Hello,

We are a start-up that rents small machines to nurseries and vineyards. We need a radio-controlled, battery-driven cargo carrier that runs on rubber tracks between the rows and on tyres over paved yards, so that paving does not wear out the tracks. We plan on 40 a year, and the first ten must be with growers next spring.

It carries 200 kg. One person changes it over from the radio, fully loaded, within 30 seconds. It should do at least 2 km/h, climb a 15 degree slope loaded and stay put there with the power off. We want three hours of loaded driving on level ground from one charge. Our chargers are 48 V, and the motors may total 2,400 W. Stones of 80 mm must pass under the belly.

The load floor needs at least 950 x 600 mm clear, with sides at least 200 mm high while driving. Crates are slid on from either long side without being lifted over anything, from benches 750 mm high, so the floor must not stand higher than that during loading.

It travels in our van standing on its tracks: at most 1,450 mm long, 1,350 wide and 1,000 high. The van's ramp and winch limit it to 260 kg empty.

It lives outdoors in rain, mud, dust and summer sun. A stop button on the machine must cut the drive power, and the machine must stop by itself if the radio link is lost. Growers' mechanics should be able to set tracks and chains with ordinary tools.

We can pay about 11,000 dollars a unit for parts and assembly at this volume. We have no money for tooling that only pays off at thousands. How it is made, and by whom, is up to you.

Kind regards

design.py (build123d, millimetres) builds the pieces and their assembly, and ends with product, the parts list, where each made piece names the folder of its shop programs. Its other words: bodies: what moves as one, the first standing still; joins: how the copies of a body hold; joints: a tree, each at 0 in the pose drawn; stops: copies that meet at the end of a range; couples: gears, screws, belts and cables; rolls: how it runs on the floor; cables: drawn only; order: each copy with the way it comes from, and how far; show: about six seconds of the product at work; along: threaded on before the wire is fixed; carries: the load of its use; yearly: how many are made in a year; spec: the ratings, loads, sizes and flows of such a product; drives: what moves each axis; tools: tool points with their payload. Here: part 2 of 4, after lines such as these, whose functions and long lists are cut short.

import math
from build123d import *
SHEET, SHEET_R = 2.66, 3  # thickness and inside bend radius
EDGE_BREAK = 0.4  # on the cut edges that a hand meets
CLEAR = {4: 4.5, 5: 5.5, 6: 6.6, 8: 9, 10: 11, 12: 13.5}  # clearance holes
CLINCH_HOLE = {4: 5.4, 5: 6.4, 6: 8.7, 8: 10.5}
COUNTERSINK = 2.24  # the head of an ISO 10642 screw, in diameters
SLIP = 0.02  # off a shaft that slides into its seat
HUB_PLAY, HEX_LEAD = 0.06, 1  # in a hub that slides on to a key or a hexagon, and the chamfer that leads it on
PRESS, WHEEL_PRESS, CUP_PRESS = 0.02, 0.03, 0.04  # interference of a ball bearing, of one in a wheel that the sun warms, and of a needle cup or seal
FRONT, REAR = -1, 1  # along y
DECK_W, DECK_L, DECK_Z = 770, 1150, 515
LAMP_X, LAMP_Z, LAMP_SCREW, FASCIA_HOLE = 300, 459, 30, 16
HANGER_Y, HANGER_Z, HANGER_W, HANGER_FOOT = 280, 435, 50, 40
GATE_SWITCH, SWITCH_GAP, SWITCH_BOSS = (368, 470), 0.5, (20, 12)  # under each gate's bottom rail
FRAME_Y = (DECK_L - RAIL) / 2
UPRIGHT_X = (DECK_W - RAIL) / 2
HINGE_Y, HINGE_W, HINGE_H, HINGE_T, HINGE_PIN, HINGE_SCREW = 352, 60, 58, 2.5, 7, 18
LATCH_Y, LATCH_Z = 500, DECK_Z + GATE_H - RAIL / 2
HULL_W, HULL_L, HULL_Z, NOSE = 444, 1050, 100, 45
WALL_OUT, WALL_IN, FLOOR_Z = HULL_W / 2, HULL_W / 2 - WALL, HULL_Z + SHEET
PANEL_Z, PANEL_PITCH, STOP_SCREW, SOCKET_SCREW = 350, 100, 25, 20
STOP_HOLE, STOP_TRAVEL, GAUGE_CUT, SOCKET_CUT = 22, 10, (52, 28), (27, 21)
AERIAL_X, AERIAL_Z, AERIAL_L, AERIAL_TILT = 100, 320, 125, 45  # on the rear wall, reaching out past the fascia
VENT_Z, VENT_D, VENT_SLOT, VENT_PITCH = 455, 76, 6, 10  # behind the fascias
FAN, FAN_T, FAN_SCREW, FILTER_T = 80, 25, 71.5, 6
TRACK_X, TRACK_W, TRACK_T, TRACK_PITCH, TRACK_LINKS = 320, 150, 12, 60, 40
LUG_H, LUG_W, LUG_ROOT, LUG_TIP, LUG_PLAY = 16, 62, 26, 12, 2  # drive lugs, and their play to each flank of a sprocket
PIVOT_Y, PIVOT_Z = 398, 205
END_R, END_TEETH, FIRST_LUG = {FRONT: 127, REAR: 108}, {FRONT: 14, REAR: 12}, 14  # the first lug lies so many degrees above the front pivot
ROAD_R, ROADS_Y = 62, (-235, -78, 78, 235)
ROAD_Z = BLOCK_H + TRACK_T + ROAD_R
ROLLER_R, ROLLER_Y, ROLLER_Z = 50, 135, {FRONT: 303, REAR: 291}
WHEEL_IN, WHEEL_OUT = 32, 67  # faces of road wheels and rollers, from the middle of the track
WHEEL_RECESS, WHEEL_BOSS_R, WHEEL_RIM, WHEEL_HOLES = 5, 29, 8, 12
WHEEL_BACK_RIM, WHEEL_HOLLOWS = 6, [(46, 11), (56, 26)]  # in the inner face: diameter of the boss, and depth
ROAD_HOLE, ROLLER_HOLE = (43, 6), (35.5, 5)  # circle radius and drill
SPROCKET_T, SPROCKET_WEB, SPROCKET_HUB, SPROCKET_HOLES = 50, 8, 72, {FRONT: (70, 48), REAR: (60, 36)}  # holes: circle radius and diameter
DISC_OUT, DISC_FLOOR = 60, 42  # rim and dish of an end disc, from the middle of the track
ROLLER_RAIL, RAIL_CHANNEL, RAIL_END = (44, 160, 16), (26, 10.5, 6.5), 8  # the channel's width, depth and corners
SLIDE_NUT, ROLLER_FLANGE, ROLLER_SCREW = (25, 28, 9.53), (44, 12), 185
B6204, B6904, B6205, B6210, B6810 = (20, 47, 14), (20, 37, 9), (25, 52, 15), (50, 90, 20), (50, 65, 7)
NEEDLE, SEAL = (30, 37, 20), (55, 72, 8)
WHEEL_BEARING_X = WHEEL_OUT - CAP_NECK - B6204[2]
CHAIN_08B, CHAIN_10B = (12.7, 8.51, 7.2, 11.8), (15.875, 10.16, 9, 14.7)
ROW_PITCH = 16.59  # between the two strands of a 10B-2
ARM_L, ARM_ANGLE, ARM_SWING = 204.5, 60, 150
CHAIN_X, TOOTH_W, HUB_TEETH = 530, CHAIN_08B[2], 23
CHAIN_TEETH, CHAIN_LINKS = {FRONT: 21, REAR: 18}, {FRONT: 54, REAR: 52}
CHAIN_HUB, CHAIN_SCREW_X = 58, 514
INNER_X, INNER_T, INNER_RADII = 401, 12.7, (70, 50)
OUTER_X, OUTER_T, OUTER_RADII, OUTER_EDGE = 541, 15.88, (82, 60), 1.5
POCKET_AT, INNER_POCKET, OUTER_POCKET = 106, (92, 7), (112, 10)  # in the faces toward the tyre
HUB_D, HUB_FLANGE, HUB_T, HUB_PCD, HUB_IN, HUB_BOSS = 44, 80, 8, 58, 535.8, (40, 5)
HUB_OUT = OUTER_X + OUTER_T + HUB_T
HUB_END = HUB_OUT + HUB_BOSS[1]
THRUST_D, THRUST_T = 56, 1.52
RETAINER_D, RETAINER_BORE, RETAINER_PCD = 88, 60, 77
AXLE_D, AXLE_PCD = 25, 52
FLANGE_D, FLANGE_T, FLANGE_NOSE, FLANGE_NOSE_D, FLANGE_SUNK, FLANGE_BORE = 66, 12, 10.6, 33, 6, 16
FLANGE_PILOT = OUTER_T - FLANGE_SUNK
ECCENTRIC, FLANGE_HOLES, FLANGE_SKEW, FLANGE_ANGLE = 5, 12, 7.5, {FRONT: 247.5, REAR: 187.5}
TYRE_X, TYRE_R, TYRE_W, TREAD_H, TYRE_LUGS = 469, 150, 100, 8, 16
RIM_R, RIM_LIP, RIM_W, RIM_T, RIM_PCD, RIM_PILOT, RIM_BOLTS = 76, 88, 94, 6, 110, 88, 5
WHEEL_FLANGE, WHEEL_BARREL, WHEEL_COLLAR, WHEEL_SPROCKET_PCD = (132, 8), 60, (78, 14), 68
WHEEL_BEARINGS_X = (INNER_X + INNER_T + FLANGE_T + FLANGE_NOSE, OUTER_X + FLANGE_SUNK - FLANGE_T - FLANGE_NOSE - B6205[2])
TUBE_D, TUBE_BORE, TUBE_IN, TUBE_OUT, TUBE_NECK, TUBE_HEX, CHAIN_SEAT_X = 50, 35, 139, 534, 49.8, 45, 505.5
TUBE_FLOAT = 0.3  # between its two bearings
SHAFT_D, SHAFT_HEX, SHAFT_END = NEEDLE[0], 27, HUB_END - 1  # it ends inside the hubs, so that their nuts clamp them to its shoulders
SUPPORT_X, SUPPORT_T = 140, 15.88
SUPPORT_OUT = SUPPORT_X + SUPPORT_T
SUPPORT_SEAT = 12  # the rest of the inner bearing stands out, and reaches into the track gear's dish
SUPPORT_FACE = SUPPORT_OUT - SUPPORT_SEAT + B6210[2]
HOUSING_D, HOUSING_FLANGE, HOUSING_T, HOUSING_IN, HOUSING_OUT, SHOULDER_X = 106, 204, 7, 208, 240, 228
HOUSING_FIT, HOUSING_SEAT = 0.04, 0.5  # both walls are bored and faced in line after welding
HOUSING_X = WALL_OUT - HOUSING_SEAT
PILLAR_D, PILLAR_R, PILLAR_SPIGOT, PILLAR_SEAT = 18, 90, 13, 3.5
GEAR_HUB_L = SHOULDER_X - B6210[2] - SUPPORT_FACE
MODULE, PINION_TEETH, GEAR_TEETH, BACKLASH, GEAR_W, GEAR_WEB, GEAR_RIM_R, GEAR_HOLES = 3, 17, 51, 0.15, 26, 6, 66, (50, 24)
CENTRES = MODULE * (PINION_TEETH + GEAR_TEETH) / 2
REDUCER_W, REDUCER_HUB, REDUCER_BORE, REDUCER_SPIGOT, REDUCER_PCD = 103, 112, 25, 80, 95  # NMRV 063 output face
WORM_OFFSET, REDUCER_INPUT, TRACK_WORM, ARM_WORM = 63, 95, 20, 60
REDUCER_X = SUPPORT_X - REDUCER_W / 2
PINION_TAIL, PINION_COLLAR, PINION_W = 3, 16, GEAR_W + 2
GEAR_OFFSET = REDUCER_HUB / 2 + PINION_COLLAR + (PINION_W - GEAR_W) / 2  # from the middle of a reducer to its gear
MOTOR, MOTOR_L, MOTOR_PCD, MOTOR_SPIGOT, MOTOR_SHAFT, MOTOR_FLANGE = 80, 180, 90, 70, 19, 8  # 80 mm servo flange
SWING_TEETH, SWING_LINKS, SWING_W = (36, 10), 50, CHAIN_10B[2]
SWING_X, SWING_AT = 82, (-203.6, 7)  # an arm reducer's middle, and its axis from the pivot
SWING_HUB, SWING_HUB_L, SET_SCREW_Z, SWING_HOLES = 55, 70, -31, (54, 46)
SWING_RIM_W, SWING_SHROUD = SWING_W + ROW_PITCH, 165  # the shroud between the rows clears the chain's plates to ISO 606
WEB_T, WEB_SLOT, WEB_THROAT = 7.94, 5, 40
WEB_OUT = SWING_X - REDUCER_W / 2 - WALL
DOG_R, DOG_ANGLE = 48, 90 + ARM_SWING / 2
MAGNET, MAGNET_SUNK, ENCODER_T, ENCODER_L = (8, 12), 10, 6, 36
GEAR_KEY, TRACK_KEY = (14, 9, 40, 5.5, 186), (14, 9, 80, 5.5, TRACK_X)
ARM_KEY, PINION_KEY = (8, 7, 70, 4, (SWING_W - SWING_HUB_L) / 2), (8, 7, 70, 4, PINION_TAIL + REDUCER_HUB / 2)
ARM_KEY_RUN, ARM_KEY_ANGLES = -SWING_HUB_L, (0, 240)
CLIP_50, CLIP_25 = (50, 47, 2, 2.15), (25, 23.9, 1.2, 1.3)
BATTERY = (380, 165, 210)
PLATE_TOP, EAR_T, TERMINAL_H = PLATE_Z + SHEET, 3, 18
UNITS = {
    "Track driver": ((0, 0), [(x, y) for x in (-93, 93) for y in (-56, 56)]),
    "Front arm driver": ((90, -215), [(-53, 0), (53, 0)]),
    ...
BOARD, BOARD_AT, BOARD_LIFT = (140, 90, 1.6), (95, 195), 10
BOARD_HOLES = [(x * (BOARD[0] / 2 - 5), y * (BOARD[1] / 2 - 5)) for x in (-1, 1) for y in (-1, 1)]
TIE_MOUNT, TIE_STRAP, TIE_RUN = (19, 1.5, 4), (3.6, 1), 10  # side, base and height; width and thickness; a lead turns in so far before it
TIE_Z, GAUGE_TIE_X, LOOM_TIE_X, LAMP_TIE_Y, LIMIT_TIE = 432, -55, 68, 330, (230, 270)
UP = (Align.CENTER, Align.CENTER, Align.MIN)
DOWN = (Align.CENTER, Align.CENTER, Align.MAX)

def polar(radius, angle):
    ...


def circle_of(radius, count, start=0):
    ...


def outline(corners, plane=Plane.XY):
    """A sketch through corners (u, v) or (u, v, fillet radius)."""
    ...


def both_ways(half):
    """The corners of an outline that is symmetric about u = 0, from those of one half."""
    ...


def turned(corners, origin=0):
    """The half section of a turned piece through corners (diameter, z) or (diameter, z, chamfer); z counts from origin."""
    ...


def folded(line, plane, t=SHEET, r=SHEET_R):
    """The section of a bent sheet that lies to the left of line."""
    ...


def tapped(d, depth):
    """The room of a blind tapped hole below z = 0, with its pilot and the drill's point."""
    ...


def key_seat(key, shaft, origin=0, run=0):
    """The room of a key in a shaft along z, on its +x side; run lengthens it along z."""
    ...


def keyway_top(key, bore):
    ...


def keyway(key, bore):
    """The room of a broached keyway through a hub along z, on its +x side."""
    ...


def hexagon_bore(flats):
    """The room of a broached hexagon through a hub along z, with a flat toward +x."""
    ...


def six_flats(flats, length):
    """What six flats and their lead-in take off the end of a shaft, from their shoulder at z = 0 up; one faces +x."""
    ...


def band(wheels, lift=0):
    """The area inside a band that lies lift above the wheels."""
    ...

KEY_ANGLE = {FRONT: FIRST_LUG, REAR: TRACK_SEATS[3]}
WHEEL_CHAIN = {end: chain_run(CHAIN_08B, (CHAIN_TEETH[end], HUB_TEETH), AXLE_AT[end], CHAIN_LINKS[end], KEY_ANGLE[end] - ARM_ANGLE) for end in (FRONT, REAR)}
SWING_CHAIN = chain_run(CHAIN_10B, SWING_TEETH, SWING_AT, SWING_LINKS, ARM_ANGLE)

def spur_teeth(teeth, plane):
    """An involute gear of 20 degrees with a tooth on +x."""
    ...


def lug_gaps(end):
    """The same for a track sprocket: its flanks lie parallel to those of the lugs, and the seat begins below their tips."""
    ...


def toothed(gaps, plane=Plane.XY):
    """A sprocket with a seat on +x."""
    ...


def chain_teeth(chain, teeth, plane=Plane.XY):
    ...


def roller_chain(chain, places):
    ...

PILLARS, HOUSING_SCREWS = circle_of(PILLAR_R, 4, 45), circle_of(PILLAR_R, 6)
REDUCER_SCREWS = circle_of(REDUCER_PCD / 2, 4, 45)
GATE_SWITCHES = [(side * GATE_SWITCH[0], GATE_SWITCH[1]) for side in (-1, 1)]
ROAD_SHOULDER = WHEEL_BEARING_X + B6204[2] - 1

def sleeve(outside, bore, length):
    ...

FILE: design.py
def wheel_blank(radius):
    """A road wheel or roller as turned, with a bearing seat in each face; z = 0 is the outer face."""
    seat, back_seat, back_floor = B6204[1] - WHEEL_PRESS, B6904[1] - WHEEL_PRESS, WHEEL_IN + B6904[2]
    with BuildPart() as blank:
        revolve(turned([(2 * radius, WHEEL_IN, 1), (2 * radius, WHEEL_OUT, 2), (seat, WHEEL_OUT, 0.5), (seat, WHEEL_BEARING_X), (41, WHEEL_BEARING_X), (41, WHEEL_BEARING_X - 1),
                        (34, WHEEL_BEARING_X - 1), (34, back_floor), (back_seat, back_floor), (back_seat, WHEEL_IN, 0.5)], WHEEL_OUT), Axis.Z)
    return blank.part


def track_wheel(radius, hole):
    with BuildPart() as wheel:
        add(wheel_blank(radius))
        with BuildSketch():
            Circle(radius - WHEEL_RIM)
            Circle(WHEEL_BOSS_R, mode=Mode.SUBTRACT)
        extrude(amount=-WHEEL_RECESS, mode=Mode.SUBTRACT)
        for boss, depth in WHEEL_HOLLOWS:
            with BuildSketch(Plane.XY.offset(WHEEL_IN - WHEEL_OUT)):
                Circle(radius - WHEEL_BACK_RIM)
                Circle(boss / 2, mode=Mode.SUBTRACT)
            extrude(amount=depth, mode=Mode.SUBTRACT)
        with PolarLocations(hole[0], WHEEL_HOLES):
            Hole(hole[1] / 2)
    return wheel.part


def make_road_wheel():
    return track_wheel(ROAD_R, ROAD_HOLE)


def make_upper_roller():
    return track_wheel(ROLLER_R, ROLLER_HOLE)


ROLLER_FOOT_X = WALL_OUT + ROLLER_RAIL[2]


def make_roller_axle():  # hollow: one nut outside clamps it with its wheels to the rail
    (flange, flange_t), seat, bore = ROLLER_FLANGE, B6204[0] - SLIP, 12.5
    inner, outer = TRACK_X - WHEEL_BEARING_X - B6204[2], TRACK_X + ROAD_SHOULDER
    with BuildPart() as axle:
        revolve(turned([(bore, ROLLER_FOOT_X), (flange, ROLLER_FOOT_X, 0.5), (flange, ROLLER_FOOT_X + flange_t, 1), (28, ROLLER_FOOT_X + flange_t), (28, inner),
                        (seat, inner), (seat, outer, 0.5), (bore, outer)], ROLLER_FOOT_X), Axis.Z)
    return axle.part


def end_disc(radius):
    d, bore = 2 * radius, TUBE_D + HUB_PLAY
    with BuildPart() as disc:
        revolve(turned([(bore, SPROCKET_T / 2, 0.5), (76, SPROCKET_T / 2, 1), (76, WHEEL_IN), (d, WHEEL_IN, 3), (d, DISC_OUT, 2), (d - 22, DISC_OUT),
                        (d - 30, DISC_FLOOR + 7), (d - 68, DISC_FLOOR + 4), (d - 72, DISC_FLOOR), (bore, DISC_FLOOR, 0.5)]), Axis.Z)
        add(keyway(TRACK_KEY, TUBE_D), mode=Mode.SUBTRACT)
    return disc.part


def make_front_disc():
    return end_disc(END_R[FRONT])


def make_rear_disc():
    return end_disc(END_R[REAR])


def sprocket_blank(end):
    half, bore, tip = SPROCKET_T / 2, TUBE_D + HUB_PLAY, 2 * lug_gaps(end)[1]
    with BuildPart() as blank:
        revolve(turned([(bore, -half, 0.5), (tip, -half, 1.5), (tip, half, 1.5), (bore, half, 0.5)]), Axis.Z)
    return blank.part


def track_sprocket(end):  # wide teeth on a thin web
    circle, hole = SPROCKET_HOLES[end]
    with BuildPart() as sprocket:
        add(sprocket_blank(end))
        extrude(toothed(lug_gaps(end)), SPROCKET_T, both=True, mode=Mode.INTERSECT)
        for side in (-1, 1):
            with BuildSketch(Plane.XY.offset(side * SPROCKET_WEB / 2)):
                Circle(END_R[end] - LUG_H)
                Circle(SPROCKET_HUB / 2, mode=Mode.SUBTRACT)
            extrude(amount=side * SPROCKET_T, mode=Mode.SUBTRACT)
        with PolarLocations(circle, END_TEETH[end] // 2, 360 / END_TEETH[end]):
            Hole(hole / 2)
        add(keyway(TRACK_KEY, TUBE_D), mode=Mode.SUBTRACT)
    return sprocket.part


def make_front_sprocket():
    return track_sprocket(FRONT)


def make_rear_sprocket():
    return track_sprocket(REAR)


# Pivots and drives
CLIPS_X = (SUPPORT_OUT - SUPPORT_SEAT - TUBE_FLOAT - CLIP_50[2], INNER_X + INNER_T)


def pivot_blank():
    """A pivot tube as turned; the inner rings of its three ball bearings are pressed on."""
    d, cup, (_, groove, clip_t, groove_w), dish = TUBE_D + PRESS, NEEDLE[1] - CUP_PRESS, CLIP_50, TRACK_X - DISC_FLOOR
    first, second = CLIPS_X[0] + clip_t - groove_w, CLIPS_X[1]
    with BuildPart() as blank:
        revolve(turned([(cup, TUBE_IN, 0.5), (d, TUBE_IN, 0.5),
                        (d, first), (groove, first), (groove, first + groove_w), (d, first + groove_w),
                        (d, SHOULDER_X), (SEAL[0], SHOULDER_X, 0.5), (SEAL[0], dish, 0.5), (d, dish),
                        (d, second), (groove, second), (groove, second + groove_w), (TUBE_NECK, second + groove_w),
                        (TUBE_NECK, TUBE_OUT, 1), (cup, TUBE_OUT, 0.5),
                        (cup, TUBE_OUT - NEEDLE[2] - 1), (TUBE_BORE, TUBE_OUT - NEEDLE[2] - 1),
                        (TUBE_BORE, TUBE_IN + NEEDLE[2] + 1), (cup, TUBE_IN + NEEDLE[2] + 1)], TUBE_IN), Axis.Z)
    return blank.part


def make_pivot_tube():
    with BuildPart() as pivot:
        add(pivot_blank())
        for key in (GEAR_KEY, TRACK_KEY):
            add(key_seat(key, TUBE_D, TUBE_IN), mode=Mode.SUBTRACT)
        with Locations((0, 0, CHAIN_SEAT_X - TUBE_IN)):
            add(six_flats(TUBE_HEX, TUBE_OUT - CHAIN_SEAT_X), mode=Mode.SUBTRACT)
    return pivot.part


def make_wall_housing():
    spigot, face, seal = HOUSING_D - HOUSING_FIT, HOUSING_X + HOUSING_T, HOUSING_OUT - SEAL[2]
    seat, mouth = B6210[1] - PRESS, SEAL[1] - CUP_PRESS
    with BuildPart() as housing:
        revolve(turned([(seat, HOUSING_IN, 1), (spigot, HOUSING_IN, 1), (spigot, HOUSING_X), (HOUSING_FLANGE, HOUSING_X, 0.5), (HOUSING_FLANGE, face, 1),
                        (104, face), (104, HOUSING_OUT, 1), (mouth, HOUSING_OUT, 0.5), (mouth, seal), (66, seal), (66, SHOULDER_X), (seat, SHOULDER_X)],
                       HOUSING_X), Axis.Z)
        with Locations(*PILLARS):
            Hole(CLEAR[10] / 2)
            Cylinder(PILLAR_SPIGOT / 2, PILLAR_SEAT, align=UP, mode=Mode.SUBTRACT)
        with Locations(*HOUSING_SCREWS):
            Hole(CLEAR[8] / 2)
    return housing.part


SUPPORT_RELIEF, SUPPORT_SCALLOP = 64, (131, 68)


def support(scallops, reach=()):
    """The plate on four pillars that holds a pivot tube's inner bearing; it is scalloped at these angles."""
    with BuildPart() as plate:
        extrude(band([*[(*p, 13) for p in PILLARS], *reach]), SUPPORT_T)
        with Locations(*[polar(SUPPORT_SCALLOP[0], a) for a in scallops]):
            Hole(SUPPORT_SCALLOP[1])
        Hole(SUPPORT_RELIEF / 2)
        with Locations((0, 0, SUPPORT_T)):
            Hole((B6210[1] - PRESS) / 2, SUPPORT_SEAT)
            with Locations(*PILLARS):
                Hole(10 / 2)  # M10
                Hole(PILLAR_SPIGOT / 2, PILLAR_SEAT)
    return plate.part


def make_support_plate():
    return support((0, 90, 180, 270))


def make_drive_plate():
    with BuildPart() as plate:
        add(support((90, 180, 270), [(CENTRES, 0, 60)]))
        with Locations((CENTRES, 0)):
            Hole(REDUCER_SPIGOT / 2)
            with Locations(*REDUCER_SCREWS):
                Hole(CLEAR[8] / 2)
    return plate.part


def make_pillar():  # passes through the wall, and its spigots centre the inner plate on the housing
    spigot, reach, length = PILLAR_SPIGOT - SLIP, PILLAR_SEAT - 0.5, HOUSING_X - SUPPORT_OUT
    with BuildPart() as pillar:
        revolve(turned([(10.2, -reach), (spigot, -reach, 0.4), (spigot, 0), (PILLAR_D, 0), (PILLAR_D, length), (spigot, length), (spigot, length + reach, 0.4),
                        (10.2, length + reach)]), Axis.Z)
    return pillar.part


def make_pivot_sleeve():
    return sleeve(56, TUBE_D + 0.2, GEAR_HUB_L)


def make_arm_spacer():
    return sleeve(54.6, TUBE_D + 0.2, CLIPS_X[1] - B6810[2] - TRACK_X - DISC_FLOOR)


GEAR_Z, GEAR_HUB = REDUCER_X + GEAR_OFFSET - SUPPORT_FACE, 68


def make_track_gear():
    with BuildPart() as gear:
        extrude(spur_teeth(GEAR_TEETH, Plane.XY.offset(GEAR_Z)), GEAR_W)
        with Locations((0, 0, GEAR_Z + GEAR_W - GEAR_WEB)):  # dished toward the inner bearing
            Cylinder(GEAR_RIM_R, GEAR_W, align=DOWN, mode=Mode.SUBTRACT)
        revolve(turned([(0, 0), (56, 0), (56, 2), (GEAR_HUB, 2), (GEAR_HUB, GEAR_HUB_L - 2), (56, GEAR_HUB_L - 2), (56, GEAR_HUB_L), (0, GEAR_HUB_L)]), Axis.Z)
        Hole((TUBE_D + HUB_PLAY) / 2)
        add(keyway(GEAR_KEY, TUBE_D), mode=Mode.SUBTRACT)
        with PolarLocations(GEAR_HOLES[0], 8, 22.5):
            Hole(GEAR_HOLES[1] / 2)
    return gear.part


DOG_AT = polar(DOG_R, ARM_ANGLE - DOG_ANGLE)
SWING_WINDOWS = circle_of(SWING_HOLES[0], 6, ARM_ANGLE - DOG_ANGLE)[1:]


def make_swing_sprocket():
    with BuildPart() as sprocket:
        for row in (0, -ROW_PITCH):
            extrude(chain_teeth(CHAIN_10B, SWING_TEETH[0], Plane.XY.offset(row)), SWING_W / 2, both=True)
        Cylinder(SWING_SHROUD / 2, ROW_PITCH, align=DOWN)
        revolve(turned([(0, 0), (SWING_HUB, 0), (SWING_HUB, SWING_W / 2 - SWING_HUB_L, 1), (0, SWING_W / 2 - SWING_HUB_L)]), Axis.Z)
        Hole((SHAFT_D + HUB_PLAY) / 2)
        with Locations(*[Rot(Z=a) for a in ARM_KEY_ANGLES]):
            add(keyway(ARM_KEY, SHAFT_D), mode=Mode.SUBTRACT)
            with Locations(Location((SWING_HUB / 2, 0, SET_SCREW_Z), (0, 90, 0))):
                Hole(6 / 2, 12)  # M6
        with Locations(*SWING_WINDOWS):
            Hole(SWING_HOLES[1] / 2)
        with Locations(DOG_AT):
            Hole(8 / 2)  # M8
    return sprocket.part


COLLAR_Z, COLLAR_D = PINION_TAIL + REDUCER_HUB, 32
SWING_COLLAR = SWING_X - REDUCER_HUB / 2 - SWING_W / 2


def reducer_shaft(collar):
    """The keyed shank that goes through a reducer's hollow shaft, with a circlip groove and a collar of that length."""
    seat, (_, groove, _, groove_w) = REDUCER_BORE - SLIP, CLIP_25
    with BuildPart() as shaft:
        revolve(turned([(0, 0), (seat, 0, 0.3), (seat, PINION_TAIL - groove_w), (groove, PINION_TAIL - groove_w), (groove, PINION_TAIL), (seat, PINION_TAIL),
                        (seat, COLLAR_Z), (COLLAR_D, COLLAR_Z), (COLLAR_D, COLLAR_Z + collar), (0, COLLAR_Z + collar)]), Axis.Z)
        add(key_seat(PINION_KEY, REDUCER_BORE), mode=Mode.SUBTRACT)
    return shaft.part


def make_pinion_shaft():
    with BuildPart() as pinion:
        add(reducer_shaft(PINION_COLLAR))
        extrude(spur_teeth(PINION_TEETH, Plane.XY.offset(COLLAR_Z + PINION_COLLAR)), PINION_W)
    return pinion.part


def make_swing_shaft():
    with BuildPart() as shaft:
        add(reducer_shaft(SWING_COLLAR + ROW_PITCH))
        for row in (0, ROW_PITCH):
            extrude(chain_teeth(CHAIN_10B, SWING_TEETH[1], Plane.XY.offset(COLLAR_Z + SWING_COLLAR + row)), SWING_W)
        revolve(turned([(0, 0), (MAGNET[0], 0), (MAGNET[0], MAGNET_SUNK), (0, MAGNET_SUNK + 0.3 * MAGNET[0])]), Axis.Z, mode=Mode.SUBTRACT)
    return shaft.part


def make_swing_chain():
    strand = roller_chain(CHAIN_10B, SWING_CHAIN[0])
    with BuildPart() as chain:
        with Locations((0, 0, 0), (0, 0, ROW_PITCH)):
            add(strand)
    return chain.part


HUB_THREAD = 27


def make_cross_shaft():
    with BuildPart() as shaft:
        Cylinder(SHAFT_D / 2, 2 * SHAFT_END)
        with Locations(*[Rot(Z=a) for a in ARM_KEY_ANGLES]):
            add(key_seat(ARM_KEY, SHAFT_D, run=ARM_KEY_RUN), mode=Mode.SUBTRACT)
        with Locations(Rot(), Rot(X=180)):
            with Locations((0, 0, HUB_IN)):
                add(six_flats(SHAFT_HEX, SHAFT_END - HUB_IN), mode=Mode.SUBTRACT)
            with Locations((0, 0, SHAFT_END)):
                add(tapped(12, HUB_THREAD), mode=Mode.SUBTRACT)
    return shaft.part


REDUCER_BASE, WHEEL_R, WORM_R, WORM_COLLAR = 72, 49, 13.5, (20, 14, -27)


def make_reducer_case():  # NMRV 063: output along z, worm along y at +x
    with BuildPart() as case:
        with BuildSketch():
            with Locations(((WORM_OFFSET + 39 - REDUCER_BASE) / 2, 0)):
                RectangleRounded(WORM_OFFSET + 39 + REDUCER_BASE, 2 * REDUCER_BASE, 8)
        extrude(amount=85 / 2, both=True)
        with Locations(*[(x, 0, z) for x in range(58, 98, 8) for z in (-85 / 2, 85 / 2)]):
            Box(4, 120, 16, mode=Mode.SUBTRACT)
        with Locations(*[(-62, y, z) for y in (-38, 38) for z in (-85 / 2, 85 / 2)], *[(0, y, z) for y in (-64, 64) for z in (-85 / 2, 85 / 2)]):
            Cylinder(4.25, 24, mode=Mode.SUBTRACT)
        Cylinder(110 / 2, REDUCER_W)
        Cylinder((REDUCER_SPIGOT - 0.04) / 2, REDUCER_W + 7)
        with Locations(Location((WORM_OFFSET, REDUCER_INPUT, 0), (-90, 0, 0))):
            Cylinder(70 / 2, 30, align=DOWN)
            Box(MOTOR, MOTOR, 13, align=DOWN)
            Hole(MOTOR_SPIGOT / 2, 3.5)
            with PolarLocations(MOTOR_PCD / 2, 4, 45):
                Hole(6 / 2, 13)
            Hole(WORM_R + 0.1, REDUCER_INPUT + 60)
            with Locations((0, 0, WORM_COLLAR[2])):
                Cylinder(WORM_COLLAR[0] + 0.1, WORM_COLLAR[1] + 0.1, mode=Mode.SUBTRACT)
        Cylinder(WHEEL_R + 3, 36, mode=Mode.SUBTRACT)
        Hole(40.1 / 2)
        with Locations((0, 0, -REDUCER_W / 2), (0, 0, REDUCER_W / 2)):
            with PolarLocations(REDUCER_PCD / 2, 4, 45):
                Hole(8 / 2, 14)
    return case.part


def make_worm_wheel():  # with the hollow output shaft
    with BuildPart() as wheel:
        Cylinder(40 / 2, REDUCER_HUB)
        Cylinder(WHEEL_R, 35.8)
        Hole(REDUCER_BORE / 2)
        add(keyway(PINION_KEY, REDUCER_BORE), mode=Mode.SUBTRACT)
    return wheel.part


MOTOR_KEY = (6, 6, 25, 3.5, -20)


def make_worm():  # z = 0 is the motor's flange
    with BuildPart() as worm:
        with Locations((0, 0, -4)):
            Cylinder(WORM_R, REDUCER_INPUT + 55.9, align=DOWN)
        with Locations((0, 0, WORM_COLLAR[2])):
            Cylinder(*WORM_COLLAR[:2])
        Hole(MOTOR_SHAFT / 2, 40)
        Box(keyway_top(MOTOR_KEY, MOTOR_SHAFT), MOTOR_KEY[0], 80, align=(Align.MIN, Align.CENTER, Align.CENTER), mode=Mode.SUBTRACT)
    return worm.part


TRACK_PLUGS = [Location((MOTOR / 2 + 10, 0, z), (0, 90, 0)) for z in (115, 150)]  # power and signal
ARM_PLUGS = [Pos(x, 0, MOTOR_L + 6) for x in (-10, 10)]


def motor_case(plugs, sections):
    """A motor on an 80 mm flange; sections are (from, to, width across flats, corner chamfer)."""
    with BuildPart() as case:
        with BuildSketch():
            RectangleRounded(MOTOR, MOTOR, 4)
            with PolarLocations(MOTOR_PCD / 2, 4, 45):
                Circle(CLEAR[6] / 2, mode=Mode.SUBTRACT)
        extrude(amount=MOTOR_FLANGE)
        Cylinder((MOTOR_SPIGOT - 0.04) / 2, 3, align=DOWN)
        for start, end, width, corner in sections:
            with BuildSketch(Plane.XY.offset(start)) as section:
                Rectangle(width, width)
                chamfer(section.vertices(), corner)
            extrude(amount=end - start)
        with Locations(*plugs):
            Cylinder(9, 20, align=DOWN)
        Hole(MOTOR_SHAFT / 2 + 0.05, MOTOR_L - 15)
        with Locations((0, 0, 20)):
            Cylinder(41 / 2, 100, align=UP, mode=Mode.SUBTRACT)
    return case.part


def make_track_motor():  # stator, brake and Hall cap
    return motor_case(TRACK_PLUGS, [(MOTOR_FLANGE, 128, MOTOR, 25), (128, 130, MOTOR - 4, 24), (130, 164, MOTOR, 25), (164, MOTOR_L, MOTOR - 6, 23)])


def make_arm_motor():  # planetary head, stator and brake
    return motor_case(ARM_PLUGS, [(MOTOR_FLANGE, 62, MOTOR - 2, 23), (62, 76, 64, 8), (76, 164, 60, 10), (164, MOTOR_L, 56, 10)])


def make_motor_rotor():
    with BuildPart() as rotor:
        revolve(turned([(0, -35), (MOTOR_SHAFT - SLIP, -35, 0.5), (MOTOR_SHAFT - SLIP, 20.1), (40, 20.1), (40, 119.9), (MOTOR_SHAFT - SLIP, 119.9),
                        (MOTOR_SHAFT - SLIP, MOTOR_L - 16), (0, MOTOR_L - 16)]), Axis.Z)
        add(key_seat(MOTOR_KEY, MOTOR_SHAFT))
    return rotor.part


def make_encoder():  # on the outer face of an arm reducer
    spigot = REDUCER_SPIGOT + 0.1
    with BuildPart() as encoder:
        revolve(turned([(0, 10.5), (42, 10.5), (42, 3.7), (spigot, 3.7), (spigot, 0), (110, 0), (110, ENCODER_T), (58, ENCODER_T),
                        (58, ENCODER_L - 6, 2), (14, ENCODER_L - 6), (14, ENCODER_L), (0, ENCODER_L)]), Axis.Z)
        with Locations(*REDUCER_SCREWS[::2]):
            Hole(CLEAR[8] / 2)
    return encoder.part


def make_encoder_magnet():
    with BuildPart() as magnet:
        Cylinder((MAGNET[0] - 0.06) / 2, MAGNET[1], align=DOWN)
    return magnet.part


LIMIT_L, LIMIT_REACH, GATE_REACH = 41, WEB_T + 4.5, SWITCH_BOSS[1] + SHEET - SWITCH_GAP
GATE_TAIL = LIMIT_L - SWITCH_BOSS[1]


def inductive_switch(reach, tail):
    """An M12 barrel with its lock nut on z = 0, its face reach below and its lead tail above."""
    with BuildPart() as switch:
        with Locations((0, 0, tail)):
            Cylinder(12 / 2, tail + reach, align=DOWN)
        with BuildSketch():
            RegularPolygon(17 / 2, 6, major_radius=False)
        extrude(amount=4)
    return switch.part


def make_limit_switch():
    return inductive_switch(LIMIT_REACH, LIMIT_L)


def make_gate_switch():
    return inductive_switch(GATE_REACH, GATE_TAIL)


# Arms and wheels


def make_inner_arm():
    with BuildPart() as arm:
        extrude(band([(0, 0, INNER_RADII[0]), (ARM_L, 0, INNER_RADII[1])]), INNER_T)
        chamfer(arm.edges().filter_by(Plane.XY), EDGE_BREAK)
        with Locations((0, 0, INNER_T)):
            Hole(RETAINER_BORE / 2)
            Hole(B6810[1] / 2, B6810[2])
            with PolarLocations(RETAINER_PCD / 2, 4, 45):
                Hole(5 / 2)  # M5
            with Locations((POCKET_AT, 0)):
                Hole(INNER_POCKET[0] / 2, INNER_POCKET[1])
        with Locations((ARM_L, 0)):
            Hole(AXLE_D / 2)
            with PolarLocations(AXLE_PCD / 2, 6, 30):
                Hole(CLEAR[8] / 2)
    return arm.part


def make_outer_arm():
    with BuildPart() as arm:
        extrude(band([(0, 0, OUTER_RADII[0]), (ARM_L, 0, OUTER_RADII[1])]), OUTER_T)
        chamfer(arm.edges().group_by(Axis.Z)[-1], OUTER_EDGE)
        chamfer(arm.edges().group_by(Axis.Z)[0], EDGE_BREAK)
        Hole(HUB_D / 2)
        with PolarLocations(HUB_PCD / 2, 6, 30):
            Hole(8 / 2)  # M8
        with Locations((POCKET_AT, 0)):
            Cylinder(OUTER_POCKET[0] / 2, OUTER_POCKET[1], align=UP, mode=Mode.SUBTRACT)
        with Locations((ARM_L, 0)):
            Hole(AXLE_D / 2)
            Hole((FLANGE_D + 0.4) / 2, FLANGE_SUNK)
            with PolarLocations(AXLE_PCD / 2, 6, 30):
                Hole(CLEAR[8] / 2)
    return arm.part

def make_arm_hub():
    face, spigot, boss = OUTER_X + OUTER_T, HUB_D - SLIP, HUB_BOSS[0]
    with BuildPart() as hub:
        revolve(turned([(0, HUB_IN), (spigot, HUB_IN, 0.5), (spigot, face), (HUB_FLANGE, face), (HUB_FLANGE, HUB_OUT, 1), (boss, HUB_OUT), (boss, HUB_END, 1), (0, HUB_END)], face), Axis.Z)
        add(hexagon_bore(SHAFT_HEX), mode=Mode.SUBTRACT)
        with PolarLocations(HUB_PCD / 2, 6, 30):
            Hole(CLEAR[8] / 2)
    return hub.part


def make_thrust_washer():  # takes a tyre's side load from the arm hub to the pivot tube
    return ring(SHAFT_D + 0.4, THRUST_D, THRUST_T)


def make_bearing_retainer():
    with BuildPart() as retainer:
        with BuildSketch():
            Circle(RETAINER_D / 2)
            Circle(RETAINER_BORE / 2, mode=Mode.SUBTRACT)
            with PolarLocations(RETAINER_PCD / 2, 4, 45):
                Circle(CLEAR[5] / 2, mode=Mode.SUBTRACT)
        extrude(amount=SHEET)
    return retainer.part


def flange_blank():
    """An axle flange as turned, with a stub for its nose; z = 0 lies on the arm."""
    stub, end = FLANGE_NOSE_D + 2 * ECCENTRIC + 1, FLANGE_T + FLANGE_NOSE
    with BuildPart() as blank:
        revolve(turned([(CLEAR[8], -FLANGE_PILOT, (COUNTERSINK * 8 - CLEAR[8]) / 2), (AXLE_D - SLIP, -FLANGE_PILOT, 0.5), (AXLE_D - SLIP, 0), (FLANGE_D, 0, 0.5),
                        (FLANGE_D, FLANGE_T, 0.5), (stub, FLANGE_T), (stub, end), (CLEAR[8], end)]), Axis.Z)
    return blank.part


def make_axle_flange():  # its nose clamps a wheel bearing; its holes lie askew, which halves the steps of the chain's setting
    with BuildPart() as flange:
        add(flange_blank())
        with BuildSketch(Plane.XY.offset(FLANGE_T)):
            Circle(FLANGE_D / 2)
            with Locations((ECCENTRIC, 0)):
                Circle(FLANGE_NOSE_D / 2, mode=Mode.SUBTRACT)
        extrude(amount=FLANGE_NOSE, mode=Mode.SUBTRACT)
        with Locations((ECCENTRIC, 0, FLANGE_T + FLANGE_NOSE)):
            Hole(AXLE_D / 2, FLANGE_BORE)
        with PolarLocations(AXLE_PCD / 2, FLANGE_HOLES, FLANGE_SKEW):
            Hole(8 / 2)  # M8
    return flange.part


def make_mirrored_axle_flange():
    with BuildPart() as flange:
        add(make_axle_flange())
        mirror(about=Plane.XZ, mode=Mode.REPLACE)
    return flange.part


AXLE_ENDS, AXLE_THREAD = (WHEEL_BEARINGS_X[0] - FLANGE_BORE + 0.5, WHEEL_BEARINGS_X[1] + B6205[2] + FLANGE_BORE - 0.5), 16


def make_wheel_axle():  # a screw through each flange draws the fork and both bearings against its collar
    seat, (start, end), (inner, outer) = AXLE_D - SLIP, AXLE_ENDS, WHEEL_BEARINGS_X
    with BuildPart() as axle:
        revolve(turned([(0, start), (seat, start, 1), (seat, inner + B6205[2]), (30, inner + B6205[2]), (30, outer), (seat, outer), (seat, end, 1), (0, end)], start), Axis.Z)
        with Locations(Location((-ECCENTRIC, 0, 0), (180, 0, 0)), Pos(-ECCENTRIC, 0, end - start)):
            add(tapped(8, AXLE_THREAD), mode=Mode.SUBTRACT)
    return axle.part


WHEEL_HUB_IN, WHEEL_HUB_OUT, RIM_X = WHEEL_BEARINGS_X[0] - 1.5, CHAIN_X - TOOTH_W / 2, TYRE_X - RIM_T / 2
SPROCKET_SCREWS = circle_of(WHEEL_SPROCKET_PCD / 2, 6, 30)


def make_wheel_hub():
    (flange, flange_t), (collar, collar_t), (inner, outer) = WHEEL_FLANGE, WHEEL_COLLAR, WHEEL_BEARINGS_X
    end, pilot, seat = WHEEL_HUB_OUT, RIM_PILOT - 0.2, B6205[1] - PRESS
    with BuildPart() as hub:
        revolve(turned([(seat, WHEEL_HUB_IN, 0.5), (WHEEL_BARREL, WHEEL_HUB_IN, 1), (WHEEL_BARREL, RIM_X - flange_t), (flange, RIM_X - flange_t, 1), (flange, RIM_X),
                        (pilot, RIM_X), (pilot, RIM_X + RIM_T), (WHEEL_BARREL, RIM_X + RIM_T), (WHEEL_BARREL, end - collar_t), (collar, end - collar_t), (collar, end, 0.5),
                        (seat, end, 0.5), (seat, outer), (48, outer), (48, inner + B6205[2]), (seat, inner + B6205[2])], TYRE_X), Axis.Z)
        with PolarLocations(RIM_PCD / 2, RIM_BOLTS):
            Hole(CLEAR[10] / 2)
        with Locations(*[(*p, end - TYRE_X) for p in SPROCKET_SCREWS]):
            Hole(6 / 2, collar_t)  # M6
    return hub.part


def make_wheel_sprocket():  # its spigot centres it in the hub and keeps the outer bearing
    spigot, floor = B6205[1] - PRESS - 2 * SLIP, WHEEL_BEARINGS_X[1] + B6205[2] + 0.2 - CHAIN_X
    with BuildPart() as sprocket:
        extrude(chain_teeth(CHAIN_08B, HUB_TEETH), TOOTH_W / 2, both=True)
        revolve(turned([(0, 0), (spigot, 0), (spigot, floor, 0.4), (0, floor)]), Axis.Z)
        Hole(46 / 2)
        with Locations(*[(*p, TOOTH_W / 2) for p in SPROCKET_SCREWS]):
            CounterSinkHole(CLEAR[6] / 2, COUNTERSINK * 6 / 2, counter_sink_angle=90)
    return sprocket.part


def chain_sprocket(teeth):
    with BuildPart() as sprocket:
        extrude(chain_teeth(CHAIN_08B, teeth), TOOTH_W / 2, both=True)
        Cylinder(CHAIN_HUB / 2, CHAIN_X - CHAIN_SEAT_X, align=DOWN)
        add(hexagon_bore(TUBE_HEX), mode=Mode.SUBTRACT)
        with Locations(Location((-CHAIN_HUB / 2, 0, CHAIN_SCREW_X - CHAIN_X), (0, -90, 0))):
            Hole(6 / 2, 12)  # M6
    return sprocket.part


def make_front_chain_wheel():
    return chain_sprocket(CHAIN_TEETH[FRONT])


def make_rear_chain_wheel():
    return chain_sprocket(CHAIN_TEETH[REAR])


def make_front_chain():
    return roller_chain(CHAIN_08B, WHEEL_CHAIN[FRONT][0])


def make_rear_chain():
    return roller_chain(CHAIN_08B, WHEEL_CHAIN[REAR][0])


def make_tyre():
    w, base, bead, seam = TYRE_W / 2, TYRE_R - TREAD_H, RIM_W / 2 - 3, 0.5  # the mould leaves a seam round the middle

    def casing(half):
        return outline(half + [(r, -z, *edge) for r, z, *edge in reversed(half)], Plane.XZ)

    with BuildPart() as lug:
        extrude(outline([(-9, -5), (9, -5), (25, 14), (25, 30), (21, w + 2), (-21, w + 2), (-25, 30), (-25, 14)], Plane.YZ.offset(base - 16)), 30, dir=(1, 0, 0))
        revolve(casing([(base - 10, w - 0.5), (TYRE_R - 3, w - 0.5, 4), (TYRE_R, w / 2, 60), (TYRE_R, seam), (TYRE_R + seam, seam)]), Axis.Z, mode=Mode.INTERSECT)
    with BuildPart() as tyre:
        revolve(casing([(RIM_R, bead), (RIM_LIP + 0.5, bead), (RIM_LIP + 2, w - 1, 2), (base - 26, w, 40), (base - 2, w - 3, 6), (base, w / 2, 60), (base, seam), (base + seam, seam)]), Axis.Z)
        revolve(casing([(base - 16, w + 0.3, 0.7), (base - 13, w + 0.3, 0.7)]), Axis.Z)  # a rib round each side wall
        with PolarLocations(0, TYRE_LUGS):
            with Locations(Rot(), Rot(Z=180 / TYRE_LUGS) * Rot(X=180)):
                add(lug.part)
        revolve(casing([(RIM_R, bead - 8), (RIM_LIP + 6, bead - 6, 8), (base - 26, w - 6, 20), (base - 7, w - 10, 14)]), Axis.Z, mode=Mode.SUBTRACT)  # air
    return tyre.part


def make_rim():
    w, t = RIM_W / 2, RIM_T / 2
    half = [(RIM_PILOT / 2, t), (RIM_R - 2, t, 6), (RIM_R - 2, w, 4), (RIM_LIP, w, 1), (RIM_LIP, w - 3), (RIM_R, w - 3)]
    with BuildPart() as rim:
        revolve(outline(half + [(r, -z, *edge) for r, z, *edge in reversed(half)], Plane.XZ), Axis.Z)
        with PolarLocations(RIM_PCD / 2, RIM_BOLTS):
            Hole(CLEAR[10] / 2)
        with Locations(polar(RIM_R - 12, 180 / RIM_BOLTS)):
            Cylinder(8 / 2, 30, align=UP)  # valve
    return rim.part


# Fittings and electrics; z points out of the panel or plate that carries each
LAMP, LAMP_LEDS = (88, 32, 8), 25


def make_lamp():
    with BuildPart() as lamp:
        with BuildSketch():
            RectangleRounded(*LAMP[:2], 7)
        extrude(amount=LAMP[2])
        with GridLocations(2 * LAMP_SCREW, 0, 2, 1):
            Hole(4 / 2, 6.5)
    return lamp.part


def make_lamp_lens():
    with BuildPart() as lens:
        with BuildSketch(Plane.XY.offset(LAMP[2])):
            RectangleRounded(LAMP[0] - 3, LAMP[1] - 3, 6)
        extrude(amount=4)
        chamfer(lens.edges().group_by(Axis.Z)[-1], 1)
        with Locations((0, 0, LAMP[2] + 4)):
            with GridLocations(LAMP_LEDS, 0, 3, 1):
                Cone(11, 6, 2, align=UP)
    return lens.part


STOP_BODY, STOP_TERMINAL = (64, 46, 48), 18


def make_stop_switch():
    with BuildPart() as switch:
        with Locations((0, 0, -SHEET)):
            Box(*STOP_BODY, align=DOWN)
            fillet(switch.edges().filter_by(Axis.Z), 6)
            with GridLocations(2 * STOP_SCREW, 0, 2, 1):
                Hole(5 / 2, 10)
        with Locations((0, 0, -SHEET)):
            Cylinder((STOP_HOLE - 0.4) / 2, SHEET + 4, align=UP)
        with Locations(*[Location((x, STOP_BODY[1] / 2, -30), (-90, 0, 0)) for x in (-STOP_TERMINAL, STOP_TERMINAL)]):
            Cylinder(7, 8, align=UP)
        with Locations((0, STOP_BODY[1] / 2 + 4, -30)):
            Box(12, 8, 20)  # auxiliary contact
        Hole(10.1 / 2, 20)
        with Locations((0, 0, -12)):
            Cylinder(16 / 2, STOP_TRAVEL + 4, align=DOWN, mode=Mode.SUBTRACT)
    return switch.part


def make_stop_plunger():
    with BuildPart() as plunger:
        revolve(turned([(0, -16), (15.8, -16), (15.8, -12), (10, -12), (10, 17), (8, 17), (8, 29, 0.6), (0, 29)]), Axis.Z)
    return plunger.part


def make_stop_knob():
    with BuildPart() as knob:
        revolve(outline([(4, 17), (15, 17, 1), (15, 35, 2), (28.5, 36, 2), (28.5, 51, 4), (8, 52.5), (7, 51.7), (0, 51.7), (0, 31), (4, 31)], Plane.XZ), Axis.Z)
    return knob.part


GAUGE_BEZEL = (57, 34)
GAUGE_DEPTH, SOCKET_DEPTH = 22, 22
PANEL_GASKET, PANEL_LIFT = 1, 0.8  # free and squeezed


def make_gauge():
    with BuildPart() as gauge:
        Box(*GAUGE_BEZEL, 4, align=UP)
        chamfer(gauge.edges().group_by(Axis.Z)[-1], 1)
        with Locations((0, 0, 4)):
            Box(44, 22, 1.5, align=DOWN, mode=Mode.SUBTRACT)
        with BuildSketch():
            RectangleRounded(GAUGE_CUT[0] - 0.3, GAUGE_CUT[1] - 0.3, 1)
        extrude(amount=-GAUGE_DEPTH - PANEL_LIFT)
        x, behind = GAUGE_CUT[0] / 2, -SHEET - PANEL_LIFT
        extrude(outline(both_ways([(x + 0.5, behind), (x - 0.5, behind - 5)]), Plane.XZ), 5, both=True)  # snap barbs
        with Locations((0, 0, -1)):
            Box(2 * x - 3, 2 * x / 2 - 1, GAUGE_DEPTH - 2.5, align=DOWN, mode=Mode.SUBTRACT)
    return gauge.part


def make_gauge_gasket():
    with BuildPart() as gasket:
        with BuildSketch():
            Rectangle(*GAUGE_BEZEL)
            RectangleRounded(*GAUGE_CUT, 1, mode=Mode.SUBTRACT)
        extrude(amount=PANEL_GASKET)
    return gasket.part


def socket_flange():
    with BuildSketch() as flange:
        add(outline(both_ways([(13, -15, 3), (SOCKET_SCREW + 10, 0, 5.5), (13, 15, 3)])))
        with GridLocations(2 * SOCKET_SCREW, 0, 2, 1):
            Circle(CLEAR[4] / 2, mode=Mode.SUBTRACT)
    return flange.sketch


def make_charge_socket():
    with BuildPart() as socket:
        extrude(socket_flange(), EAR_T)
        with BuildSketch():
            RectangleRounded(SOCKET_CUT[0] - 0.4, SOCKET_CUT[1] - 0.4, 2)
        extrude(amount=-SOCKET_DEPTH - PANEL_LIFT)
        with Locations((0, 0, EAR_T)):
            Box(23, 16, 17, align=DOWN, mode=Mode.SUBTRACT)
    return socket.part


def make_socket_gasket():
    with BuildPart() as gasket:
        with BuildSketch():
            add(socket_flange())
            RectangleRounded(*SOCKET_CUT, 2, mode=Mode.SUBTRACT)
        extrude(amount=PANEL_GASKET)
    return gasket.part


def make_socket_cap():
    with BuildPart() as cap:
        with BuildSketch(Plane.XY.offset(EAR_T)):
            RectangleRounded(29, 27, 4)
        extrude(amount=4)
        chamfer(cap.edges().group_by(Axis.Z)[-1], 1)
        with Locations((0, 0, EAR_T)):
            Box(23, 16, 6, align=DOWN)
        with Locations((0, 13.5, EAR_T)):
            Box(18, 6, 3, align=UP)
    return cap.part


CHARGE_POST, MAIN_PLUG, MAIN_PLUG_AT, MAIN_SOCKET_H, HANDLE_X = (180, 40), (21, 46, 64), (-178, 52), 12, 90


def make_battery():
    with BuildPart() as battery:
        Box(*BATTERY, align=UP)
        fillet(battery.edges().filter_by(Axis.Z), 6)
        with Locations((*CHARGE_POST, BATTERY[2])):
            Cylinder(8, 12, align=UP)
        with Locations((*MAIN_PLUG_AT, BATTERY[2])):
            Box(*MAIN_PLUG[:2], MAIN_SOCKET_H, align=UP)
        for x in (-HANDLE_X, HANDLE_X):
            extrude(folded([(-55, BATTERY[2]), (-55, BATTERY[2] + 32), (55, BATTERY[2] + 32), (55, BATTERY[2])], Plane.YZ.offset(x), 10, 10), 10, both=True)
    return battery.part


def make_battery_plug():  # within reach beside the board plate
    with BuildPart() as main_plug:
        Box(*MAIN_PLUG, align=UP)
        fillet(main_plug.edges().filter_by(Axis.Z), 4)
    return main_plug.part


def unit(name, base, blocks, fins=0):
    """A bought unit on the board plate: a base with its screw holes, blocks (x, y, length, width, height), and cooling fins on the first block."""
    with BuildPart() as part:
        with BuildSketch():
            RectangleRounded(*base, 3)
            with Locations(*UNITS[name][1]):
                Circle(CLEAR[4] / 2, mode=Mode.SUBTRACT)
        extrude(amount=EAR_T)
        for x, y, *size in blocks:
            with Locations((x, y)):
                Box(*size, align=UP)
        if fins:
            x, y, length, width, height = blocks[0]
            with Locations((x, y, height)):
                with GridLocations(length / (fins + 1), 0, fins, 1):
                    Box(length / (fins + 1) - 2.5, width, 7, align=DOWN, mode=Mode.SUBTRACT)
    return part.part


BAR_STUDS = (-36, -18, 0, 18, 36)


def make_track_driver():
    return unit("Track driver", (200, 130), [(0, 0, 120, 90, 30), (-74, 0, 24, 84, TERMINAL_H), (74, 0, 24, 84, TERMINAL_H),
                                             (0, -55, 80, 18, TERMINAL_H), (0, 55, 40, 16, TERMINAL_H)], 13)


def make_arm_driver():
    return unit("Front arm driver", (118, 76), [(0, 0, 92, 40, 28), (0, -29, 84, 16, TERMINAL_H), (0, 29, 84, 16, TERMINAL_H)], 9)


def make_fuse_holder():
    return unit("Fuse holder", (32, 108), [(0, 0, 26, 38, 24), (0, 0, 22, 80, TERMINAL_H)])


FUSE_WAYS, FUSE_TERMINAL = (-24, 0, 24), 13


def make_fuse_block():
    return unit("Fuse block", (40, 100), [(0, 0, 36, 70, TERMINAL_H), *[(0, y, 14, 6, TERMINAL_H + 10) for y in FUSE_WAYS]])


def make_contactor():
    return unit("Contactor", (88, 56), [(0, -8, 56, 36, 44), (0, 18, 60, 18, TERMINAL_H)])


def make_precharge_resistor():
    return unit("Precharge resistor", (76, 22), [(0, 0, 36, 16, 16), (0, 0, 52, 8, TERMINAL_H)], 5)


def make_precharge_relay():
    return unit("Precharge relay", (30, 56), [(0, 0, 26, 20, 28), (0, 0, 26, 36, TERMINAL_H)])


def make_brake_chopper():
    return unit("Brake chopper", (56, 130), [(0, -8, 52, 86, 32), (0, 43, 44, 18, TERMINAL_H)], 7)


def make_bus_bar():
    return unit("Plus bar", (112, 22), [(0, 0, 86, 18, 10), *[(x, 0, 11, 11, TERMINAL_H) for x in BAR_STUDS]])


def make_converter():
    return unit("Converter", (96, 56), [(0, 8, 70, 38, 26), (0, -19, 66, 14, TERMINAL_H)], 7)


def make_receiver():
    return unit("Receiver", (68, 26), [(0, 0, 44, 24, TERMINAL_H)])


def make_control_board():
    with BuildPart() as board:
        with BuildSketch():
            RectangleRounded(*BOARD[:2], 3)
            with Locations(*BOARD_HOLES):
                Circle(3.2 / 2, mode=Mode.SUBTRACT)
        extrude(amount=BOARD[2])
    return board.part


def make_aerial():  # y points up
    knuckle = 25
    with BuildPart() as aerial:
        revolve(turned([(0, -11), (12, -11, 0.6), (12, 0), (11, 0), (11, knuckle), (0, knuckle)]), Axis.Z)
        with BuildSketch():
            RegularPolygon(17 / 2, 6, major_radius=False)
        extrude(amount=5)
        with Locations(Location((0, 0, knuckle), (-AERIAL_TILT, 0, 0))):
            Cylinder(7, 13, rotation=(0, 90, 0))
            Cone(5, 4, AERIAL_L, align=UP)
    return aerial.part


PLUG_L = 48


def make_lamp_socket():
    with BuildPart() as socket:
        revolve(turned([(0, -8), (12, -8, 0.6), (12, 14, 0.6), (0, 14)]), Axis.Z)
        with BuildSketch():
            RegularPolygon(17 / 2, 6, major_radius=False)
        extrude(amount=5)
    return socket.part


def make_lamp_plug():
    with BuildPart() as plug:
        revolve(turned([(12, 6), (15, 6, 0.5), (15, 20, 0.5), (13, 20), (13, 38), (8, PLUG_L), (0, PLUG_L), (0, 14), (12, 14)]), Axis.Z)
    return plug.part


def cable_tie(loop):  # on its mount, round leads that run along y; the tie's head is left out
    (side, base, height), (width, t) = TIE_MOUNT, TIE_STRAP
    with BuildPart() as tie:
        with BuildSketch():
            RectangleRounded(side, side, 2)
        extrude(amount=base)
        Box(side / 2, side / 2, height - t / 2, align=UP)
        with BuildSketch(Plane.XZ):
            with Locations((0, height + loop / 2)):
                Circle(loop / 2 + t)
                Circle(loop / 2, mode=Mode.SUBTRACT)
        extrude(amount=width / 2, both=True)
    return tie.part


def fan_frame(thickness):
    with BuildPart() as frame:
        with BuildSketch():
            RectangleRounded(FAN, FAN, 4)
            Circle(VENT_D / 2, mode=Mode.SUBTRACT)
            with GridLocations(FAN_SCREW, FAN_SCREW, 2, 2):
                Circle(CLEAR[4] / 2, mode=Mode.SUBTRACT)
        extrude(amount=thickness)
        with Locations((0, 0, thickness)):
            Box(FAN - 1, 3, 2, align=DOWN)
            Box(3, FAN - 1, 2, align=DOWN)
    return frame.part


def make_air_filter():  # its mat is left out
    return fan_frame(FILTER_T)


def make_fan():
    with BuildPart() as fan:
        add(fan_frame(FAN_T))
        with Locations((0, 0, FAN_T)):
            Cylinder(17, FAN_T - 3, align=DOWN)
        with Locations((0, 0, FAN_T / 2)):
            with PolarLocations(26, 7):
                Box(20, 18, 1.2, rotation=(40, 0, 0))
    return fan.part


# Standard parts
HEXAGON = {4: 7, 10: 16, 12: 18}


def screw(d, length, head, socket=0, tip=0.6):
    """A screw whose head has these corners above z = 0, with a hexagon socket or a cross recess."""
    top = head[-1][1]
    with BuildPart() as part:
        revolve(turned([(0, -length), (d, -length, tip), (d, 0), *head, (0, top)]), Axis.Z)
        with BuildSketch(Plane.XY.offset(top)):
            if socket:
                RegularPolygon(socket / 2, 6, major_radius=False)
            else:
                Rectangle(d, d / 5)
                Rectangle(d / 5, d)
        extrude(amount=-0.55 * top, mode=Mode.SUBTRACT)
    return part.part


def cap_screw(d, length):  # ISO 4762
    head, socket = {5: (8.5, 4), 6: (10, 5), 8: (13, 6), 10: (16, 8), 12: (18, 10)}[d]
    return screw(d, length, [(head, 0), (head, d, d / 12)], socket)


def button_screw(d, length):  # ISO 7380
    return screw(d, length, [(1.75 * d, 0), (1.75 * d, 0.1 * d), (1.4 * d, 0.35 * d), (0.75 * d, 0.55 * d)], 0.625 * d)


def pan_screw(d, length):  # ISO 7045
    head, height = {3: (5.6, 2.4), 4: (8, 3.1), 5: (9.5, 3.7)}[d]
    return screw(d, length, [(head, 0), (head, 0.45 * height), (0.6 * head, height)], tip=0.12 * d)


def sunk_screw(d, length):  # ISO 10642
    head = COUNTERSINK * d
    with BuildPart() as part:
        revolve(turned([(0, -length), (d, -length, 0.1 * d), (d, (d - head) / 2), (head, 0), (0, 0)]), Axis.Z)
        with BuildSketch():
            RegularPolygon({6: 4, 8: 5}[d] / 2, 6, major_radius=False)
        extrude(amount=-0.4 * d, mode=Mode.SUBTRACT)
    return part.part


def rivet_nut(d, outside, length):  # flush head; the collar that setting raises behind the wall is left out
    with BuildPart() as part:
        revolve(turned([(d + 0.3, 0), (outside, 0), (outside, -length, 0.4), (d, -length), (d, 1.4 * d - length), (d + 0.3, 1.4 * d - length)]), Axis.Z)
    return part.part


def hex_bolt(d, length, head):  # ISO 4017
    with BuildPart() as bolt:
        revolve(turned([(0, -length), (d, -length, 0.6), (d, 0), (0, 0)]), Axis.Z)
        with BuildSketch():
            RegularPolygon(HEXAGON[d] / 2, 6, major_radius=False)
        extrude(amount=head)
    return bolt.part


def nut(d, height, collar=0):  # ISO 4035, or ISO 7040 with its collar
    with BuildPart() as part:
        with BuildSketch():
            RegularPolygon(HEXAGON[d] / 2, 6, major_radius=False)
        extrude(amount=height)
        if collar:
            Cylinder(0.46 * HEXAGON[d], height + collar, align=UP)
        Hole(d / 2)
    return part.part


def clinch_nut(d, body, height):
    with BuildPart() as part:
        revolve(turned([(d, -0.9), (CLINCH_HOLE[d], -0.9), (CLINCH_HOLE[d], 0), (body, 0), (body, height), (d, height)]), Axis.Z)
    return part.part


def ring(bore, outside, width):
    with BuildPart() as part:
        Cylinder(outside / 2, width, align=UP)
        Hole(bore / 2)
    return part.part


def rod(d, length):
    with BuildPart() as part:
        revolve(turned([(0, -length), (d, -length, 0.6), (d, 0), (0, 0)]), Axis.Z)
    return part.part


def set_screw(d, length):  # ISO 4026
    with BuildPart() as part:
        revolve(turned([(0, -length), (d, -length, 0.6), (d, 0), (0, 0)]), Axis.Z)
        with BuildSketch():
            RegularPolygon(d / 4, 6, major_radius=False)
        extrude(amount=-d / 2, mode=Mode.SUBTRACT)
    return part.part


def bearing_rings(bore, outside, width):
    race = round(bore + 0.32 * (outside - bore), 1)
    return ring(bore, race, width), ring(race + 0.6, outside, width)


def circlip(shaft, groove, thickness, _):
    with BuildPart() as clip:
        Cylinder(groove / 2 + shaft / 12 + 0.8, thickness, align=UP)
        Hole(groove / 2)
        Box(shaft, 3, 2 * thickness, align=(Align.MAX, Align.CENTER, Align.CENTER), mode=Mode.SUBTRACT)
    return clip.part


# Places. Corners are (side, end); side 1 is the carrier's left. Both tracks are driven at the front, each pair of arms from one corner.
BOTH = (-1, 1)
CORNERS = [(-1, FRONT), (1, FRONT), (1, REAR), (-1, REAR)]
FRONT_CORNERS, REAR_CORNERS, ARM_CORNERS = CORNERS[:2], CORNERS[2:], CORNERS[1::2]


def frame_at(origin, x_dir, z_dir):
    return Location(Plane(origin, x_dir=x_dir, z_dir=z_dir))


def outward(side, x, y, z):
    """z points out of that side, x along the carrier."""
    return frame_at((side * x, y, z), (0, 1, 0), (side, 0, 0))


def upright(side, x, y, z):
    """z points out of that side, and y up."""
    return frame_at((side * x, y, z), (0, side, 0), (side, 0, 0))


def pivot(corner, x=0, angle=0):
    """On a corner's pivot axis: z points out of the side, and x lies angle above the way to the near end."""
    side, end = corner
    return frame_at((side * x, end * PIVOT_Y, PIVOT_Z), (0, end, 0), (side, 0, 0)) * Rot(Z=side * end * angle)


def keyed(corner, x=0):
    """On a pivot tube, with x toward its keys."""
    return pivot(corner, x, KEY_ANGLE[corner[1]])


def arm_end(corner, x):
    return pivot(corner, x, ARM_ANGLE) * Pos(X=ARM_L)


def eccentric(corner, x):
    """In the middle of an arm's screw circle, with x toward the axle."""
    side, end = corner
    return arm_end(corner, x) * Rot(Z=side * end * FLANGE_ANGLE[end])


def on_axle(corner, x):
    return eccentric(corner, x) * Pos(X=ECCENTRIC)


def flange_places(hand):
    """The place of the axle flange of that hand at each corner: on the inner arm, or turned over on the outer."""
    return [eccentric(c, OUTER_X + FLANGE_SUNK) * FLIP if c[0] * c[1] == hand else eccentric(c, INNER_X + INNER_T) for c in CORNERS]


def wheel_place(corner, x):
    """On a wheel, turned to suit its chain."""
    side, end = corner
    return on_axle(corner, x) * Rot(Z=side * end * (WHEEL_CHAIN[end][1][1] - FLANGE_ANGLE[end]))


def level(end, x):
    """On an end's pivot axis at that x: x points to the near end, and y up."""
    return pivot((end, end)) * Pos(Z=end * x)


def on_web(corner, out, at):
    """On an arm drive's web, with z pointing to the middle of the hull."""
    return level(corner[1], corner[0] * (WEB_OUT + out)) * Pos(*at)


def track_drive(corner):
    """The places of a track's reducer, of its motor, and of the tail of its pinion shaft, which is turned to mesh."""
    side, end = corner
    mesh = 270 + 180 / PINION_TEETH + (90 - KEY_ANGLE[end]) * GEAR_TEETH / PINION_TEETH
    x, y, z = side * REDUCER_X, end * PIVOT_Y, PIVOT_Z + CENTRES
    return (frame_at((x, y, z), (0, 0, 1), (end, 0, 0)), frame_at((x, y - end * REDUCER_INPUT, z + WORM_OFFSET), (side, 0, 0), (0, -end, 0)),
            Pos(Z=CENTRES) * pivot(corner, REDUCER_X - PINION_KEY[4], mesh))


def arm_drive(corner):
    """The same for a pair of arms: the worm lies low, and the motor passes under the cross shaft."""
    side, end = corner
    x, y, z = side * SWING_X, end * (PIVOT_Y + SWING_AT[0]), PIVOT_Z + SWING_AT[1]
    return (frame_at((x, y, z), (0, 0, -1), (end, 0, 0)), frame_at((x, y + end * REDUCER_INPUT, z - WORM_OFFSET), (side, 0, 0), (0, end, 0)),
            level(end, x + side * PINION_KEY[4]) * Pos(*SWING_AT) * Rot(Z=SWING_CHAIN[1][1]))


def end_frame(end):
    return frame_at((0, end * FRAME_Y, DECK_Z), (1, 0, 0), (0, -1, 0))


def gate(side):
    return frame_at((side * UPRIGHT_X, 0, DECK_Z), (0, -side, 0), (0, 0, 1))


def hinge(corner):
    side, end = corner
    return frame_at((side * DECK_W / 2, end * HINGE_Y, DECK_Z), (0, side, 0), (side, 0, 0))


def latch(corner):
    side, end = corner
    return frame_at((side * DECK_W / 2, end * LATCH_Y, LATCH_Z), (0, end, 0), (side, 0, 0))


def panel(x):
    return frame_at((x, -HULL_L / 2, PANEL_Z), (1, 0, 0), (0, -1, 0))


def vent(end):
    """On the inner face of an end wall, with z pointing into the hull."""
    return frame_at((0, end * (HULL_L / 2 - SHEET), VENT_Z), (1, 0, 0), (0, -end, 0))


def lamp_place(side):
    return frame_at((side * LAMP_X, -DECK_L / 2, LAMP_Z), (1, 0, 0), (0, -1, 0))


def on_plate(name):
    return Pos(*UNITS[name][0], PLATE_TOP)


def end_tie(end, x):
    """On the inner face of an end wall, with y pointing up."""
    return frame_at((x, end * (HULL_L / 2 - SHEET), TIE_Z), (end, 0, 0), (0, -end, 0))


FLIP = Rot(X=180)
REDUCERS, MOTORS, SHAFTS = zip(*map(track_drive, FRONT_CORNERS), *map(arm_drive, ARM_CORNERS))
ENCODERS = [reducer * FLIP * Pos(Z=REDUCER_W / 2) for reducer in REDUCERS[2:]]
HANGERS = [outward(side, WALL_OUT, end * HANGER_Y, HANGER_Z) for side, end in CORNERS]
ROAD_AXLES = [outward(side, TRACK_X, y, ROAD_Z) for side in BOTH for y in ROADS_Y]
ROAD_ENDS = [axle * way for axle in ROAD_AXLES for way in (FLIP, Rot())]
ROLLERS = [outward(side, TRACK_X, end * ROLLER_Y, ROLLER_Z[end]) for side, end in CORNERS]
ROLLER_ENDS = [roller * way for roller in ROLLERS for way in (FLIP, Rot())]
WHEEL_ENDS = ROAD_ENDS + ROLLER_ENDS
AERIALS = [frame_at((side * AERIAL_X, HULL_L / 2, AERIAL_Z), (-1, 0, 0), (0, 1, 0)) for side in BOTH]
GATE_SENSORS = [Pos(*p, DECK_Z - SHEET - SWITCH_BOSS[1]) * FLIP for p in GATE_SWITCHES]
GAUGE_TIE, CHARGE_TIE = end_tie(FRONT, GAUGE_TIE_X), end_tie(FRONT, PANEL_PITCH)
AERIAL_TIES = [end_tie(REAR, side * AERIAL_X) for side in BOTH]
LOOM_TIES = [end_tie(end, side * LOOM_TIE_X) for side, end in ARM_CORNERS]
